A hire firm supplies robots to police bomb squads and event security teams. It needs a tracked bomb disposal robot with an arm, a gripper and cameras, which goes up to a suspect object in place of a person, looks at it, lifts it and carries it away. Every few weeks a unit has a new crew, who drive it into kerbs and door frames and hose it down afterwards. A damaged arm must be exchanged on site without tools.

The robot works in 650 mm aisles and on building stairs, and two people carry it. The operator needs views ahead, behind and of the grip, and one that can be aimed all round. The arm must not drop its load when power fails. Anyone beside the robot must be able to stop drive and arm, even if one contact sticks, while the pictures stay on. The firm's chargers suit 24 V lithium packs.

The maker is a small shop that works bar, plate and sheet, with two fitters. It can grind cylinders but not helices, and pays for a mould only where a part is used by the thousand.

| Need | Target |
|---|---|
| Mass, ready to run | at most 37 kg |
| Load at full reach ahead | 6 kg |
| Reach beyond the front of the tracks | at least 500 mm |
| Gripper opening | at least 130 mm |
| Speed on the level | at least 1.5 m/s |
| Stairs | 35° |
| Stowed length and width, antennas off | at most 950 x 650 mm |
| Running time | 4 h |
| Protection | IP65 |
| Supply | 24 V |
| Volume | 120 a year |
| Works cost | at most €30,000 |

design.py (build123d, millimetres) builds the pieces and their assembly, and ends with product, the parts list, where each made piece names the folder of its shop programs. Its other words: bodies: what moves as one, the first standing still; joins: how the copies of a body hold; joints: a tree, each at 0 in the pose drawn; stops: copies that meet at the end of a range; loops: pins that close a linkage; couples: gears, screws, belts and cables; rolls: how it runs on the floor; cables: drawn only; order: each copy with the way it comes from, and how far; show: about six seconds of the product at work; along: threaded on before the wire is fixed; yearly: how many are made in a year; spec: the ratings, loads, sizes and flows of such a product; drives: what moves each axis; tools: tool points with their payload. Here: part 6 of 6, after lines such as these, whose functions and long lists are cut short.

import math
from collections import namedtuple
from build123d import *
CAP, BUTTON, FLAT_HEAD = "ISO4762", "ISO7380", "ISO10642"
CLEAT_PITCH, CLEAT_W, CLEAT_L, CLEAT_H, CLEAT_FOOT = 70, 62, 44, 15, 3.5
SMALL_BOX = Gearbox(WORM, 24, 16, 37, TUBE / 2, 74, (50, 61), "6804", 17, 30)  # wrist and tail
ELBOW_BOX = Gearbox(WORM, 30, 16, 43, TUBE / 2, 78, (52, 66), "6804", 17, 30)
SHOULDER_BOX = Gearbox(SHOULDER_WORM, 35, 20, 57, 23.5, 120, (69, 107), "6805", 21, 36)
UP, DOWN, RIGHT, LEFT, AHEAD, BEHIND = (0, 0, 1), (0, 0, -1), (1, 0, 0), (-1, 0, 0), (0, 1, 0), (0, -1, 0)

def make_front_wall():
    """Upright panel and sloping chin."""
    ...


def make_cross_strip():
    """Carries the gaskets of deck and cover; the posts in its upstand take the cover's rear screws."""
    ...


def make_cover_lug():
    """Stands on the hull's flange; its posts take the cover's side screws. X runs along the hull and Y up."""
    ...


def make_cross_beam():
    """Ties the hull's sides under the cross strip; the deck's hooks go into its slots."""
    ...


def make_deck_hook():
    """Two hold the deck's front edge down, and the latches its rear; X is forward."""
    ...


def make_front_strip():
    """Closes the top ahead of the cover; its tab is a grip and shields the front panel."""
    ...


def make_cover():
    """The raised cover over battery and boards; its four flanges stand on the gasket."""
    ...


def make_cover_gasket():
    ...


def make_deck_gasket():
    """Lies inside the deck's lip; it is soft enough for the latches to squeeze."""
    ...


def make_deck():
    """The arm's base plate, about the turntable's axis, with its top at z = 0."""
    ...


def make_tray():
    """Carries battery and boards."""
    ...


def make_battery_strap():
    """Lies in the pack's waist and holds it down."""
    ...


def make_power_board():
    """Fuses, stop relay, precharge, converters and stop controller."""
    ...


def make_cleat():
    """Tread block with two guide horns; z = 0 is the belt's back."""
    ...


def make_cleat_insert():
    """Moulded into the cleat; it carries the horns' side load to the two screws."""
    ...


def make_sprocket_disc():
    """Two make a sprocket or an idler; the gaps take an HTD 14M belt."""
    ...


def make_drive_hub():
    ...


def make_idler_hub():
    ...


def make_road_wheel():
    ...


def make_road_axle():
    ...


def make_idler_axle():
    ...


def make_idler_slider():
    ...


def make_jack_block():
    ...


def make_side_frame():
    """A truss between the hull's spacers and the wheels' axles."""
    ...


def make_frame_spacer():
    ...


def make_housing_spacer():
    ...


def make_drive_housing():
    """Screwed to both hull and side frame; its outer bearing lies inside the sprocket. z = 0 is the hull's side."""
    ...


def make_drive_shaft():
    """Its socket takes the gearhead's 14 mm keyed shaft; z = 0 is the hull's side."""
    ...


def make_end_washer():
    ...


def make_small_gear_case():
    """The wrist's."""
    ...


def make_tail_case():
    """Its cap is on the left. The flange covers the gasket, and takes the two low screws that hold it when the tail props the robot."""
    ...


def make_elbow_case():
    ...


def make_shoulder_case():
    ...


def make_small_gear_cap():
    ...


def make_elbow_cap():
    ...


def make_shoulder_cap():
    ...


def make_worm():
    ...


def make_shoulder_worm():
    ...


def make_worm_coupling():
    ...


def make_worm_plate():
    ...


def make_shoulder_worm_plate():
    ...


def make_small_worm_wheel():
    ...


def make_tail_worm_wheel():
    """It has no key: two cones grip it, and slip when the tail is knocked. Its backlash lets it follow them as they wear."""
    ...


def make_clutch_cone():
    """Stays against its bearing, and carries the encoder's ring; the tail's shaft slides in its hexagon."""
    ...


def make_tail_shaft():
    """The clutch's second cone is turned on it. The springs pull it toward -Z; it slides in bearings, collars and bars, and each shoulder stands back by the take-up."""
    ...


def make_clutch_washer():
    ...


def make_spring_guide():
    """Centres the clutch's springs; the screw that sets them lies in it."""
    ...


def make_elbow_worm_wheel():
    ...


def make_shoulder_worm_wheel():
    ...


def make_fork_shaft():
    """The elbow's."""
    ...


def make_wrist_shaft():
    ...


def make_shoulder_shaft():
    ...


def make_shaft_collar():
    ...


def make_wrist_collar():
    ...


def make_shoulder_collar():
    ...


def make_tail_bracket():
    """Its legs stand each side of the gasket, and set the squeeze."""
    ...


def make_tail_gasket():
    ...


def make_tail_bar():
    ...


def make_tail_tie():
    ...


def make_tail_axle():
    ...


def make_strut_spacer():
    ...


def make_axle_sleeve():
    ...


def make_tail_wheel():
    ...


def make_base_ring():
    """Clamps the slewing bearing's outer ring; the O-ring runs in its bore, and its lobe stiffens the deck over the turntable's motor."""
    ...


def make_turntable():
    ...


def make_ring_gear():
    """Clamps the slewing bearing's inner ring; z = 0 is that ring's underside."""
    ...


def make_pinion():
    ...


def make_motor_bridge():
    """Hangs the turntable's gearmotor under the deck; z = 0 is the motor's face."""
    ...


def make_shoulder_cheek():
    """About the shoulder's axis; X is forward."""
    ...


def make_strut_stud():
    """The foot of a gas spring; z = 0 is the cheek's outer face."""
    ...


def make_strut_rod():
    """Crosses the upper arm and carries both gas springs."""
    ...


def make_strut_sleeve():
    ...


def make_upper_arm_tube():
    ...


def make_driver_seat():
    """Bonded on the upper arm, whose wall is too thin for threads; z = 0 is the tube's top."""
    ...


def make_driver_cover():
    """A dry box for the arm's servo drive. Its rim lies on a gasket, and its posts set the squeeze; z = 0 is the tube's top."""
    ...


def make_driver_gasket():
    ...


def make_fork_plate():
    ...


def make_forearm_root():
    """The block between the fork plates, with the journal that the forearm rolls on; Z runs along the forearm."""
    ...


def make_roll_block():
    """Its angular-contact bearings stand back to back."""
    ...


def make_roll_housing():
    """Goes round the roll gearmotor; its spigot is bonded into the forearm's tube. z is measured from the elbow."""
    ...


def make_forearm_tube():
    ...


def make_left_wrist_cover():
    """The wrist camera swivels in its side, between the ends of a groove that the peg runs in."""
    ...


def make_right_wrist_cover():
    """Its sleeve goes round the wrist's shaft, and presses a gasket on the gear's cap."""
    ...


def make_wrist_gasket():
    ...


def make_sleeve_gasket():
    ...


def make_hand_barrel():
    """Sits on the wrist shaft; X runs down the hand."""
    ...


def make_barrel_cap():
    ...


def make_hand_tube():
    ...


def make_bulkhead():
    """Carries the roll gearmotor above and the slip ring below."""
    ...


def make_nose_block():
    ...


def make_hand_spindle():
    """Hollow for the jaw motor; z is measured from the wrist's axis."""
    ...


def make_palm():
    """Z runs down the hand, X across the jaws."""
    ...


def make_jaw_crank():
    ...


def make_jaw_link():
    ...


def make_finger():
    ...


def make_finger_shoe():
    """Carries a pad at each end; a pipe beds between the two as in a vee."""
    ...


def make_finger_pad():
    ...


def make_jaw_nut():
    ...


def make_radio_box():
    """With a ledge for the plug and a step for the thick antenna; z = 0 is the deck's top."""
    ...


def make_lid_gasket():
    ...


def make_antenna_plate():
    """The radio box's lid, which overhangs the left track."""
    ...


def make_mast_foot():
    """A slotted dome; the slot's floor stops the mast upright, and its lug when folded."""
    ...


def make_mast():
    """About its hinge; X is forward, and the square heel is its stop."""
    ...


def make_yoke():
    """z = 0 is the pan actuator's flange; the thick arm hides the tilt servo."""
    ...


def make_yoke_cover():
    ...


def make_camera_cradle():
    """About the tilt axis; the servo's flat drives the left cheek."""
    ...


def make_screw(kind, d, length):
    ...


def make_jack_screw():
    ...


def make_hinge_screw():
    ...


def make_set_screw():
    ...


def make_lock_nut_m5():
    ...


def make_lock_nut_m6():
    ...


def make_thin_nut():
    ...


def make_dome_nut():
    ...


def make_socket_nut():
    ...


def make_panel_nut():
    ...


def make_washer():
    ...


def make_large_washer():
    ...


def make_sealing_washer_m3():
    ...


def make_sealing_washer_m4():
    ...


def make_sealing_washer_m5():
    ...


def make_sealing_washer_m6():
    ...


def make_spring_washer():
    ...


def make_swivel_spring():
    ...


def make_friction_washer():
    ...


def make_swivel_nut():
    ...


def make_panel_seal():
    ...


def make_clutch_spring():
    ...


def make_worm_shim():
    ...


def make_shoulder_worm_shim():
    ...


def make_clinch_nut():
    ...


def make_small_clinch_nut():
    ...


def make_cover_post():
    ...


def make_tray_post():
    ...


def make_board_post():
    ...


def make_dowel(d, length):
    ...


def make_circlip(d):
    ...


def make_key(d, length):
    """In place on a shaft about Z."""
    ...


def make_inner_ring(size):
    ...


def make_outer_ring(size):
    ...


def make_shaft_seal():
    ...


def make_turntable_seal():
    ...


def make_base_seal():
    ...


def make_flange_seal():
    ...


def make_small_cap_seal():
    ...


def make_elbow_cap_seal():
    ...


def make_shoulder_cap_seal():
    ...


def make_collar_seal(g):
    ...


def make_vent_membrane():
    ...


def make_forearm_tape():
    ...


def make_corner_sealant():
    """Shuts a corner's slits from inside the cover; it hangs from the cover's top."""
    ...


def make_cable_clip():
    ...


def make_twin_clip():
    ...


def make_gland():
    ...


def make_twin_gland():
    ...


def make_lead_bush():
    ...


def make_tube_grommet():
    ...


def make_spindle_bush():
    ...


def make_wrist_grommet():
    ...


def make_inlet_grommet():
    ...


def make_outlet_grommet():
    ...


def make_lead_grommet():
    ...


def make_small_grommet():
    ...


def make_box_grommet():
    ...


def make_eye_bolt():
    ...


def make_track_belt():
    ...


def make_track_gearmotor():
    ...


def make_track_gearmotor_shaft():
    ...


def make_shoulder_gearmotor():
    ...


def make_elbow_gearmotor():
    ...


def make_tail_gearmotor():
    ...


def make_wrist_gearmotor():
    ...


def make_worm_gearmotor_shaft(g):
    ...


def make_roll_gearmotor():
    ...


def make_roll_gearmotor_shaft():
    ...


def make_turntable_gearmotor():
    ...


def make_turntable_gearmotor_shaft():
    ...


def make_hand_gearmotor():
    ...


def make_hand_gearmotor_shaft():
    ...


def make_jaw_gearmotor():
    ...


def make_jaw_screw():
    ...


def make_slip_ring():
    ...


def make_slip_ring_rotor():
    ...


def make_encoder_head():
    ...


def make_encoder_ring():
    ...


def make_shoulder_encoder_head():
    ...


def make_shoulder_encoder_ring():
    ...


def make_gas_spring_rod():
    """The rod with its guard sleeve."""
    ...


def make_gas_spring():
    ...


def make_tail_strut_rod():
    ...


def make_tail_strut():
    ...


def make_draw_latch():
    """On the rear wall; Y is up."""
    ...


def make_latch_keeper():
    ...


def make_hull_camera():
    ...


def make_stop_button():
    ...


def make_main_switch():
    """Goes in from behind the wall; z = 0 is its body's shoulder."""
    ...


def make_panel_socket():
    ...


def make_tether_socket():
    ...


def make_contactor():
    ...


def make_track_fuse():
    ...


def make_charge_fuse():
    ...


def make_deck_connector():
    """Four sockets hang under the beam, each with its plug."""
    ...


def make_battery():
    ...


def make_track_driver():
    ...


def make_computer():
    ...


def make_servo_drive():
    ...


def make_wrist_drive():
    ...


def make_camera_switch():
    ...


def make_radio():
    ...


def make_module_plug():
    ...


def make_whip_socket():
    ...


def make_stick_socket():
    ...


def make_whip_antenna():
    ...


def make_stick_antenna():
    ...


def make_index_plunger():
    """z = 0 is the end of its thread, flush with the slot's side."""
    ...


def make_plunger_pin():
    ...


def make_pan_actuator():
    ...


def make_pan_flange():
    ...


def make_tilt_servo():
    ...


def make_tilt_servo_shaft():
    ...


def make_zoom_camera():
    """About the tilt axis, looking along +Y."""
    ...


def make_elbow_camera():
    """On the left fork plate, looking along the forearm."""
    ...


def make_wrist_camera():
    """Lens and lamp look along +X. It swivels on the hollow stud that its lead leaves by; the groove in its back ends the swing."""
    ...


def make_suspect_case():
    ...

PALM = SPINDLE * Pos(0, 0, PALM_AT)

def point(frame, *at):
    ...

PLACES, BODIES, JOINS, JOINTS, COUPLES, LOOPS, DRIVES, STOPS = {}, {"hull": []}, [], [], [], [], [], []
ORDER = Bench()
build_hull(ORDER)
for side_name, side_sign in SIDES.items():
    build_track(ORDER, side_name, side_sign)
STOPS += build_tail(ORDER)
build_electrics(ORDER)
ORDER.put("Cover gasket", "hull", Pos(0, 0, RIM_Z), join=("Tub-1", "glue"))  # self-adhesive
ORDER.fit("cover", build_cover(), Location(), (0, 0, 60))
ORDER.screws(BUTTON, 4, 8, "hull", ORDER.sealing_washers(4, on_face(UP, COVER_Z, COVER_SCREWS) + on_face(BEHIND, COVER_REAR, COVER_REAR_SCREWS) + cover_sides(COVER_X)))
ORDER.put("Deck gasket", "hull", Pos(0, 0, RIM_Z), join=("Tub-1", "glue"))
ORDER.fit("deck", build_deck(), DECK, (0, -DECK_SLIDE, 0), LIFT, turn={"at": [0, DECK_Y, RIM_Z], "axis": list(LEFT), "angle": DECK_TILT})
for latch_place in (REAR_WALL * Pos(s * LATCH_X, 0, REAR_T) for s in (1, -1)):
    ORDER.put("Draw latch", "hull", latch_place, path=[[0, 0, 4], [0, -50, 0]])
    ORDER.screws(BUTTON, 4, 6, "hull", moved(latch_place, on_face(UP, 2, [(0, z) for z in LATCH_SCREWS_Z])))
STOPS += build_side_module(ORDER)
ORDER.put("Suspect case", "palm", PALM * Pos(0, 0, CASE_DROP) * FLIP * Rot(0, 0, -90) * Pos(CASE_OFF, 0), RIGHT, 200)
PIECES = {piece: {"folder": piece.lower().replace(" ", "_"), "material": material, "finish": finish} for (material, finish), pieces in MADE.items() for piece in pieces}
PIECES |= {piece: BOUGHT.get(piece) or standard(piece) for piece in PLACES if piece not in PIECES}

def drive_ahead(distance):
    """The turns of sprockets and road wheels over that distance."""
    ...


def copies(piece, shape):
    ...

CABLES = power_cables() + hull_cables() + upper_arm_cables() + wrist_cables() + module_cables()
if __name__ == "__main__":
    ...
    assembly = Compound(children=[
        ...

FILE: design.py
        *copies("Cross beam", make_cross_beam()),  # Cross beam
        *copies("Front wall", make_front_wall()),  # Front wall
        *copies("Cross strip", make_cross_strip()),  # Cross strip
        *copies("Cover lug", make_cover_lug()),  # Cover lug
        *copies("Front strip", make_front_strip()),  # Front strip
        *copies("Frame spacer", make_frame_spacer()),  # Frame spacer
        *copies("Drive housing", make_drive_housing()),  # Drive housing
        *copies("Drive shaft", make_drive_shaft()),  # Drive shaft
        *copies("Side frame", make_side_frame()),  # Side frame
        *copies("Road axle", make_road_axle()),  # Road axle
        *copies("End washer", make_end_washer()),  # End washer
        *copies("Jack block", make_jack_block()),  # Jack block
        *copies("Housing spacer", make_housing_spacer()),  # Housing spacer
        *copies("Idler slider", make_idler_slider()),  # Idler slider
        *copies("Idler axle", make_idler_axle()),  # Idler axle
        *copies("Road wheel", make_road_wheel()),  # Road wheel
        *copies("Idler hub", make_idler_hub()),  # Idler hub
        *copies("Sprocket disc", make_sprocket_disc()),  # Sprocket disc
        *copies("Drive hub", make_drive_hub()),  # Drive hub
        *copies("Cleat insert", make_cleat_insert()),  # Cleat insert
        *copies("Cleat", make_cleat()),  # Cleat
        *copies("Small gear case", make_small_gear_case()),  # Small gear case
        *copies("Fork shaft", make_fork_shaft()),  # Fork shaft
        *copies("Clutch cone", make_clutch_cone()),  # Clutch cone
        *copies("Small gear cap", make_small_gear_cap()),  # Small gear cap
        *copies("Worm", make_worm()),  # Worm
        *copies("Worm plate", make_worm_plate()),  # Worm plate
        *copies("Worm coupling", make_worm_coupling()),  # Worm coupling
        *copies("Shaft collar", make_shaft_collar()),  # Shaft collar
        *copies("Tail bar", make_tail_bar()),  # Tail bar
        *copies("Tail tie", make_tail_tie()),  # Tail tie
        *copies("Strut spacer", make_strut_spacer()),  # Strut spacer
        *copies("Tail axle", make_tail_axle()),  # Tail axle
        *copies("Axle sleeve", make_axle_sleeve()),  # Axle sleeve
        *copies("Tail wheel", make_tail_wheel()),  # Tail wheel
        *copies("Tail bracket", make_tail_bracket()),  # Tail bracket
        *copies("Tail gasket", make_tail_gasket()),  # Tail gasket
        *copies("Tail case", make_tail_case()),  # Tail case
        *copies("Tail shaft", make_tail_shaft()),  # Tail shaft
        *copies("Clutch washer", make_clutch_washer()),  # Clutch washer
        *copies("Spring guide", make_spring_guide()),  # Spring guide
        *copies("Tray", make_tray()),  # Tray
        *copies("Power board", make_power_board()),  # Power board
        *copies("Battery strap", make_battery_strap()),  # Battery strap
        *copies("Cover gasket", make_cover_gasket()),  # Cover gasket
        *copies("Cover", make_cover()),  # Cover
        *copies("Deck gasket", make_deck_gasket()),  # Deck gasket
        *copies("Deck", make_deck()),  # Deck
        *copies("Base ring", make_base_ring()),  # Base ring
        *copies("Turntable", make_turntable()),  # Turntable
        *copies("Ring gear", make_ring_gear()),  # Ring gear
        *copies("Motor bridge", make_motor_bridge()),  # Motor bridge
        *copies("Pinion", make_pinion()),  # Pinion
        *copies("Deck hook", make_deck_hook()),  # Deck hook
        *copies("Shoulder case", make_shoulder_case()),  # Shoulder case
        *copies("Shoulder shaft", make_shoulder_shaft()),  # Shoulder shaft
        *copies("Shoulder cap", make_shoulder_cap()),  # Shoulder cap
        *copies("Shoulder worm", make_shoulder_worm()),  # Shoulder worm
        *copies("Shoulder worm plate", make_shoulder_worm_plate()),  # Shoulder worm plate
        *copies("Upper arm tube", make_upper_arm_tube()),  # Upper arm tube
        *copies("Elbow case", make_elbow_case()),  # Elbow case
        *copies("Elbow cap", make_elbow_cap()),  # Elbow cap
        *copies("Driver seat", make_driver_seat()),  # Driver seat
        *copies("Driver cover", make_driver_cover()),  # Driver cover
        *copies("Driver gasket", make_driver_gasket()),  # Driver gasket
        *copies("Wrist gasket", make_wrist_gasket()),  # Wrist gasket
        *copies("Sleeve gasket", make_sleeve_gasket()),  # Sleeve gasket
        *copies("Fork plate", make_fork_plate()),  # Fork plate
        *copies("Roll block", make_roll_block()),  # Roll block
        *copies("Forearm root", make_forearm_root()),  # Forearm root
        *copies("Roll housing", make_roll_housing()),  # Roll housing
        *copies("Forearm tube", make_forearm_tube()),  # Forearm tube
        *copies("Wrist shaft", make_wrist_shaft()),  # Wrist shaft
        *copies("Left wrist cover", make_left_wrist_cover()),  # Left wrist cover
        *copies("Right wrist cover", make_right_wrist_cover()),  # Right wrist cover
        *copies("Wrist collar", make_wrist_collar()),  # Wrist collar
        *copies("Hand barrel", make_hand_barrel()),  # Hand barrel
        *copies("Bulkhead", make_bulkhead()),  # Bulkhead
        *copies("Nose block", make_nose_block()),  # Nose block
        *copies("Hand spindle", make_hand_spindle()),  # Hand spindle
        *copies("Palm", make_palm()),  # Palm
        *copies("Jaw nut", make_jaw_nut()),  # Jaw nut
        *copies("Jaw crank", make_jaw_crank()),  # Jaw crank
        *copies("Finger", make_finger()),  # Finger
        *copies("Finger shoe", make_finger_shoe()),  # Finger shoe
        *copies("Finger pad", make_finger_pad()),  # Finger pad
        *copies("Jaw link", make_jaw_link()),  # Jaw link
        *copies("Hand tube", make_hand_tube()),  # Hand tube
        *copies("Barrel cap", make_barrel_cap()),  # Barrel cap
        *copies("Shoulder collar", make_shoulder_collar()),  # Shoulder collar
        *copies("Shoulder cheek", make_shoulder_cheek()),  # Shoulder cheek
        *copies("Strut stud", make_strut_stud()),  # Strut stud
        *copies("Strut rod", make_strut_rod()),  # Strut rod
        *copies("Strut sleeve", make_strut_sleeve()),  # Strut sleeve
        *copies("Radio box", make_radio_box()),  # Radio box
        *copies("Lid gasket", make_lid_gasket()),  # Lid gasket
        *copies("Antenna plate", make_antenna_plate()),  # Antenna plate
        *copies("Mast foot", make_mast_foot()),  # Mast foot
        *copies("Mast", make_mast()),  # Mast
        *copies("Yoke", make_yoke()),  # Yoke
        *copies("Camera cradle", make_camera_cradle()),  # Camera cradle
        *copies("Yoke cover", make_yoke_cover()),  # Yoke cover
        *copies("Tray post", make_tray_post()),  # Tray post
        *copies("Cover post", make_cover_post()),  # Cover post
        *copies("Sealing washer M6", make_sealing_washer_m6()),  # Sealing washer M6
        *copies("Eye bolt", make_eye_bolt()),  # Eye bolt
        *copies("Lock nut M6", make_lock_nut_m6()),  # Lock nut M6
        *copies("Panel seal", make_panel_seal()),  # Panel seal
        *copies("Hull camera", make_hull_camera()),  # Hull camera
        *copies("Panel nut", make_panel_nut()),  # Panel nut
        *copies("Tether socket", make_tether_socket()),  # Tether socket
        *copies("Stop button", make_stop_button()),  # Stop button
        *copies("Main switch", make_main_switch()),  # Main switch
        *copies("Charge socket", make_panel_socket()),  # Charge socket
        *copies("Shaft seal", make_shaft_seal()),  # Shaft seal
        *copies("Flange seal", make_flange_seal()),  # Flange seal
        *copies("Track gearmotor", make_track_gearmotor()),  # Track gearmotor
        *copies("Track gearmotor shaft", make_track_gearmotor_shaft()),  # Track gearmotor shaft
        *copies("Thin nut", make_thin_nut()),  # Thin nut
        *copies("Jack screw", make_jack_screw()),  # Jack screw
        *copies("Large washer", make_large_washer()),  # Large washer
        *copies("Track belt", make_track_belt()),  # Track belt
        *copies("Encoder head", make_encoder_head()),  # Encoder head
        *copies("Tail worm wheel", make_tail_worm_wheel()),  # Tail worm wheel
        *copies("Encoder ring", make_encoder_ring()),  # Encoder ring
        *copies("Small cap seal", make_small_cap_seal()),  # Small cap seal
        *copies("Collar seal", make_collar_seal(ELBOW_BOX)),  # Collar seal
        *copies("Shoulder collar seal", make_collar_seal(SHOULDER_BOX)),  # Shoulder collar seal
        *copies("Worm shim", make_worm_shim()),  # Worm shim
        *copies("Tail gearmotor", make_tail_gearmotor()),  # Tail gearmotor
        *copies("Tail gearmotor shaft", make_worm_gearmotor_shaft(SMALL_BOX)),  # Tail gearmotor shaft
        *copies("Tail strut rod", make_tail_strut_rod()),  # Tail strut rod
        *copies("Tail strut", make_tail_strut()),  # Tail strut
        *copies("Clutch spring", make_clutch_spring()),  # Clutch spring
        *copies("Sealing washer M5", make_sealing_washer_m5()),  # Sealing washer M5
        *copies("Lock nut M5", make_lock_nut_m5()),  # Lock nut M5
        *copies("Lead bush", make_lead_bush()),  # Lead bush
        *copies("Board post", make_board_post()),  # Board post
        *copies("Clinch nut", make_clinch_nut()),  # Clinch nut
        *copies("Small clinch nut", make_small_clinch_nut()),  # Small clinch nut
        *copies("Track driver", make_track_driver()),  # Track driver
        *copies("Computer", make_computer()),  # Computer
        *copies("Servo drive", make_servo_drive()),  # Servo drive
        *copies("Wrist drive", make_wrist_drive()),  # Wrist drive
        *copies("Charge fuse", make_charge_fuse()),  # Charge fuse
        *copies("Contactor", make_contactor()),  # Contactor
        *copies("Track fuse", make_track_fuse()),  # Track fuse
        *copies("Deck connector", make_deck_connector()),  # Deck connector
        *copies("Battery", make_battery()),  # Battery
        *copies("Corner sealant", make_corner_sealant()),  # Corner sealant
        *copies("Sealing washer M4", make_sealing_washer_m4()),  # Sealing washer M4
        *copies("Base seal", make_base_seal()),  # Base seal
        *copies("Turntable seal", make_turntable_seal()),  # Turntable seal
        *copies("Gland", make_gland()),  # Gland
        *copies("Turntable gearmotor", make_turntable_gearmotor()),  # Turntable gearmotor
        *copies("Turntable gearmotor shaft", make_turntable_gearmotor_shaft()),  # Turntable gearmotor shaft
        *copies("Latch keeper", make_latch_keeper()),  # Latch keeper
        *copies("Shoulder encoder head", make_shoulder_encoder_head()),  # Shoulder encoder head
        *copies("Shoulder worm wheel", make_shoulder_worm_wheel()),  # Shoulder worm wheel
        *copies("Shoulder encoder ring", make_shoulder_encoder_ring()),  # Shoulder encoder ring
        *copies("Shoulder cap seal", make_shoulder_cap_seal()),  # Shoulder cap seal
        *copies("Shoulder worm shim", make_shoulder_worm_shim()),  # Shoulder worm shim
        *copies("Shoulder gearmotor", make_shoulder_gearmotor()),  # Shoulder gearmotor
        *copies("Shoulder gearmotor shaft", make_worm_gearmotor_shaft(SHOULDER_BOX)),  # Shoulder gearmotor shaft
        *copies("Elbow worm wheel", make_elbow_worm_wheel()),  # Elbow worm wheel
        *copies("Elbow cap seal", make_elbow_cap_seal()),  # Elbow cap seal
        *copies("Elbow gearmotor", make_elbow_gearmotor()),  # Elbow gearmotor
        *copies("Elbow gearmotor shaft", make_worm_gearmotor_shaft(ELBOW_BOX)),  # Elbow gearmotor shaft
        *copies("Tube grommet", make_tube_grommet()),  # Tube grommet
        *copies("Spindle bush", make_spindle_bush()),  # Spindle bush
        *copies("Wrist grommet", make_wrist_grommet()),  # Wrist grommet
        *copies("Inlet grommet", make_inlet_grommet()),  # Inlet grommet
        *copies("Outlet grommet", make_outlet_grommet()),  # Outlet grommet
        *copies("Lead grommet", make_lead_grommet()),  # Lead grommet
        *copies("Vent membrane", make_vent_membrane()),  # Vent membrane
        *copies("Forearm tape", make_forearm_tape()),  # Forearm tape
        *copies("Sealing washer M3", make_sealing_washer_m3()),  # Sealing washer M3
        *copies("Cable clip", make_cable_clip()),  # Cable clip
        *copies("Camera switch", make_camera_switch()),  # Camera switch
        *copies("Roll gearmotor", make_roll_gearmotor()),  # Roll gearmotor
        *copies("Roll gearmotor shaft", make_roll_gearmotor_shaft()),  # Roll gearmotor shaft
        *copies("Small worm wheel", make_small_worm_wheel()),  # Small worm wheel
        *copies("Wrist gearmotor", make_wrist_gearmotor()),  # Wrist gearmotor
        *copies("Wrist gearmotor shaft", make_worm_gearmotor_shaft(SMALL_BOX)),  # Wrist gearmotor shaft
        *copies("Small grommet", make_small_grommet()),  # Small grommet
        *copies("Twin clip", make_twin_clip()),  # Twin clip
        *copies("Wrist camera", make_wrist_camera()),  # Wrist camera
        *copies("Friction washer", make_friction_washer()),  # Friction washer
        *copies("Swivel spring", make_swivel_spring()),  # Swivel spring
        *copies("Swivel nut", make_swivel_nut()),  # Swivel nut
        *copies("Hand gearmotor", make_hand_gearmotor()),  # Hand gearmotor
        *copies("Hand gearmotor shaft", make_hand_gearmotor_shaft()),  # Hand gearmotor shaft
        *copies("Slip ring", make_slip_ring()),  # Slip ring
        *copies("Slip ring rotor", make_slip_ring_rotor()),  # Slip ring rotor
        *copies("Jaw gearmotor", make_jaw_gearmotor()),  # Jaw gearmotor
        *copies("Jaw screw", make_jaw_screw()),  # Jaw screw
        *copies("Set screw", make_set_screw()),  # Set screw
        *copies("Elbow camera", make_elbow_camera()),  # Elbow camera
        *copies("Gas spring rod", make_gas_spring_rod()),  # Gas spring rod
        *copies("Gas spring", make_gas_spring()),  # Gas spring
        *copies("Washer", make_washer()),  # Washer
        *copies("Dome nut", make_dome_nut()),  # Dome nut
        *copies("Draw latch", make_draw_latch()),  # Draw latch
        *copies("Box grommet", make_box_grommet()),  # Box grommet
        *copies("Module plug", make_module_plug()),  # Module plug
        *copies("Radio", make_radio()),  # Radio
        *copies("Twin gland", make_twin_gland()),  # Twin gland
        *copies("Pan actuator", make_pan_actuator()),  # Pan actuator
        *copies("Pan flange", make_pan_flange()),  # Pan flange
        *copies("Zoom camera", make_zoom_camera()),  # Zoom camera
        *copies("Tilt servo", make_tilt_servo()),  # Tilt servo
        *copies("Tilt servo shaft", make_tilt_servo_shaft()),  # Tilt servo shaft
        *copies("Spring washer", make_spring_washer()),  # Spring washer
        *copies("Hinge screw", make_hinge_screw()),  # Hinge screw
        *copies("Index plunger", make_index_plunger()),  # Index plunger
        *copies("Plunger pin", make_plunger_pin()),  # Plunger pin
        *copies("Whip socket", make_whip_socket()),  # Whip socket
        *copies("Socket nut", make_socket_nut()),  # Socket nut
        *copies("Stick socket", make_stick_socket()),  # Stick socket
        *copies("Stick antenna", make_stick_antenna()),  # Stick antenna
        *copies("Whip antenna", make_whip_antenna()),  # Whip antenna
        *copies("Suspect case", make_suspect_case()),  # Suspect case
        *copies("Bearing 6804 inner ring", make_inner_ring("6804")),  # Bearing 6804 inner ring
        *copies("Bearing 6804 outer ring", make_outer_ring("6804")),  # Bearing 6804 outer ring
        *copies("Bearing 6805 inner ring", make_inner_ring("6805")),  # Bearing 6805 inner ring
        *copies("Bearing 6805 outer ring", make_outer_ring("6805")),  # Bearing 6805 outer ring
        *copies("Bearing 6806 inner ring", make_inner_ring("6806")),  # Bearing 6806 inner ring
        *copies("Bearing 6806 outer ring", make_outer_ring("6806")),  # Bearing 6806 outer ring
        *copies("Bearing 6901 inner ring", make_inner_ring("6901")),  # Bearing 6901 inner ring
        *copies("Bearing 6901 outer ring", make_outer_ring("6901")),  # Bearing 6901 outer ring
        *copies("Bearing 6902 inner ring", make_inner_ring("6902")),  # Bearing 6902 inner ring
        *copies("Bearing 6902 outer ring", make_outer_ring("6902")),  # Bearing 6902 outer ring
        *copies("Bearing 7001 inner ring", make_inner_ring("7001")),  # Bearing 7001 inner ring
        *copies("Bearing 7001 outer ring", make_outer_ring("7001")),  # Bearing 7001 outer ring
        *copies("Bearing 7201 inner ring", make_inner_ring("7201")),  # Bearing 7201 inner ring
        *copies("Bearing 7201 outer ring", make_outer_ring("7201")),  # Bearing 7201 outer ring
        *copies("Bearing 7805 inner ring", make_inner_ring("7805")),  # Bearing 7805 inner ring
        *copies("Bearing 7805 outer ring", make_outer_ring("7805")),  # Bearing 7805 outer ring
        *copies("Bearing 12008 inner ring", make_inner_ring("12008")),  # Bearing 12008 inner ring
        *copies("Bearing 12008 outer ring", make_outer_ring("12008")),  # Bearing 12008 outer ring
        *copies("Button screw M3x8", make_screw(BUTTON, 3, 8)),  # Button screw M3x8
        *copies("Button screw M4x6", make_screw(BUTTON, 4, 6)),  # Button screw M4x6
        *copies("Button screw M4x8", make_screw(BUTTON, 4, 8)),  # Button screw M4x8
        *copies("Button screw M4x10", make_screw(BUTTON, 4, 10)),  # Button screw M4x10
        *copies("Button screw M4x12", make_screw(BUTTON, 4, 12)),  # Button screw M4x12
        *copies("Button screw M4x16", make_screw(BUTTON, 4, 16)),  # Button screw M4x16
        *copies("Button screw M5x8", make_screw(BUTTON, 5, 8)),  # Button screw M5x8
        *copies("Button screw M5x12", make_screw(BUTTON, 5, 12)),  # Button screw M5x12
        *copies("Button screw M5x16", make_screw(BUTTON, 5, 16)),  # Button screw M5x16
        *copies("Button screw M5x25", make_screw(BUTTON, 5, 25)),  # Button screw M5x25
        *copies("Button screw M6x10", make_screw(BUTTON, 6, 10)),  # Button screw M6x10
        *copies("Button screw M6x12", make_screw(BUTTON, 6, 12)),  # Button screw M6x12
        *copies("Button screw M8x40", make_screw(BUTTON, 8, 40)),  # Button screw M8x40
        *copies("Cap screw M3x6", make_screw(CAP, 3, 6)),  # Cap screw M3x6
        *copies("Cap screw M3x8", make_screw(CAP, 3, 8)),  # Cap screw M3x8
        *copies("Cap screw M3x10", make_screw(CAP, 3, 10)),  # Cap screw M3x10
        *copies("Cap screw M3x12", make_screw(CAP, 3, 12)),  # Cap screw M3x12
        *copies("Cap screw M3x22", make_screw(CAP, 3, 22)),  # Cap screw M3x22
        *copies("Cap screw M4x8", make_screw(CAP, 4, 8)),  # Cap screw M4x8
        *copies("Cap screw M4x22", make_screw(CAP, 4, 22)),  # Cap screw M4x22
        *copies("Cap screw M4x25", make_screw(CAP, 4, 25)),  # Cap screw M4x25
        *copies("Cap screw M5x14", make_screw(CAP, 5, 14)),  # Cap screw M5x14
        *copies("Cap screw M5x16", make_screw(CAP, 5, 16)),  # Cap screw M5x16
        *copies("Cap screw M5x20", make_screw(CAP, 5, 20)),  # Cap screw M5x20
        *copies("Cap screw M5x60", make_screw(CAP, 5, 60)),  # Cap screw M5x60
        *copies("Cap screw M6x16", make_screw(CAP, 6, 16)),  # Cap screw M6x16
        *copies("Cap screw M6x20", make_screw(CAP, 6, 20)),  # Cap screw M6x20
        *copies("Circlip 10", make_circlip(10)),  # Circlip 10
        *copies("Circlip 12", make_circlip(12)),  # Circlip 12
        *copies("Circlip 15", make_circlip(15)),  # Circlip 15
        *copies("Circlip 25", make_circlip(25)),  # Circlip 25
        *copies("Circlip 30", make_circlip(30)),  # Circlip 30
        *copies("Countersunk screw M2.5x8", make_screw(FLAT_HEAD, 2.5, 8)),  # Countersunk screw M2.5x8
        *copies("Countersunk screw M2.5x12", make_screw(FLAT_HEAD, 2.5, 12)),  # Countersunk screw M2.5x12
        *copies("Countersunk screw M3x8", make_screw(FLAT_HEAD, 3, 8)),  # Countersunk screw M3x8
        *copies("Countersunk screw M3x10", make_screw(FLAT_HEAD, 3, 10)),  # Countersunk screw M3x10
        *copies("Countersunk screw M3x12", make_screw(FLAT_HEAD, 3, 12)),  # Countersunk screw M3x12
        *copies("Countersunk screw M4x8", make_screw(FLAT_HEAD, 4, 8)),  # Countersunk screw M4x8
        *copies("Countersunk screw M4x10", make_screw(FLAT_HEAD, 4, 10)),  # Countersunk screw M4x10
        *copies("Countersunk screw M4x12", make_screw(FLAT_HEAD, 4, 12)),  # Countersunk screw M4x12
        *copies("Dowel 4x20", make_dowel(4, 20)),  # Dowel 4x20
        *copies("Dowel 5x20", make_dowel(5, 20)),  # Dowel 5x20
        *copies("Dowel 5x28", make_dowel(5, 28)),  # Dowel 5x28
        *copies("Dowel 6x8", make_dowel(6, 8)),  # Dowel 6x8
        *copies("Dowel 6x40", make_dowel(6, 40)),  # Dowel 6x40
        *copies("Dowel 6x50", make_dowel(6, 50)),  # Dowel 6x50
        *copies("Key 3x14", make_key(9, 14)),  # Key 3x14
        *copies("Key 5x20", make_key(17, 20)),  # Key 5x20
        *copies("Key 6x18", make_key(20, 18)),  # Key 6x18
        *copies("Key 8x25", make_key(25, 25)),  # Key 8x25
    ])

product = {
    "name": "Tracked bomb disposal robot",
    "yearly": 120,
    "pieces": PIECES,
    "bodies": BODIES,
    "joins": JOINS,
    "joints": JOINTS,
    "stops": STOPS,
    "loops": LOOPS,
    "couples": COUPLES,
    "drives": DRIVES,
    # 6 kg holds at full reach ahead; to the side, on a slope of 10 degrees, it is 6 kg out to 0.8 m and 3 kg at full reach
    "tools": [{"on": "Palm-1", "at": point(PALM, 0, 0, 208), "payload_kg": 6}],
    "cables": CABLES,
    "order": ORDER,
    "rolls": {"along": list(AHEAD), "wheels": [["left tail wheel", "Tail wheel-1"], ["right tail wheel", "Tail wheel-2"]]},
    "show": [
        {"move": {"shoulder": 55, "elbow": -65, "wrist pitch": 10, "camera tilt": -35}, "seconds": 1.2},
        {"move": drive_ahead(6 * CLEAT_PITCH), "seconds": 1.2},
        {"move": {"forearm roll": 35, "wrist pitch": 45, "wrist roll": 90, "tail": 85}, "seconds": 1.1},
        {"move": {"turntable": -80, "camera pan": -75, "forearm roll": 0, "wrist pitch": 10}, "seconds": 1.2},
        {"move": {"shoulder": 20, "elbow": -47, "wrist pitch": 27, "camera tilt": -62, "tail": 0}, "seconds": 1},
        {"move": {"jaws": 6}, "seconds": 0.5},
    ],
    # hull, gear cases, arm tubes, driver cover, wrist block, hand and radio box are sealed; cameras and the camera head's servos are bought sealed
    "spec": {"grams": 37000, "volts": 24, "ip": 65, "run_hours": 4},
}
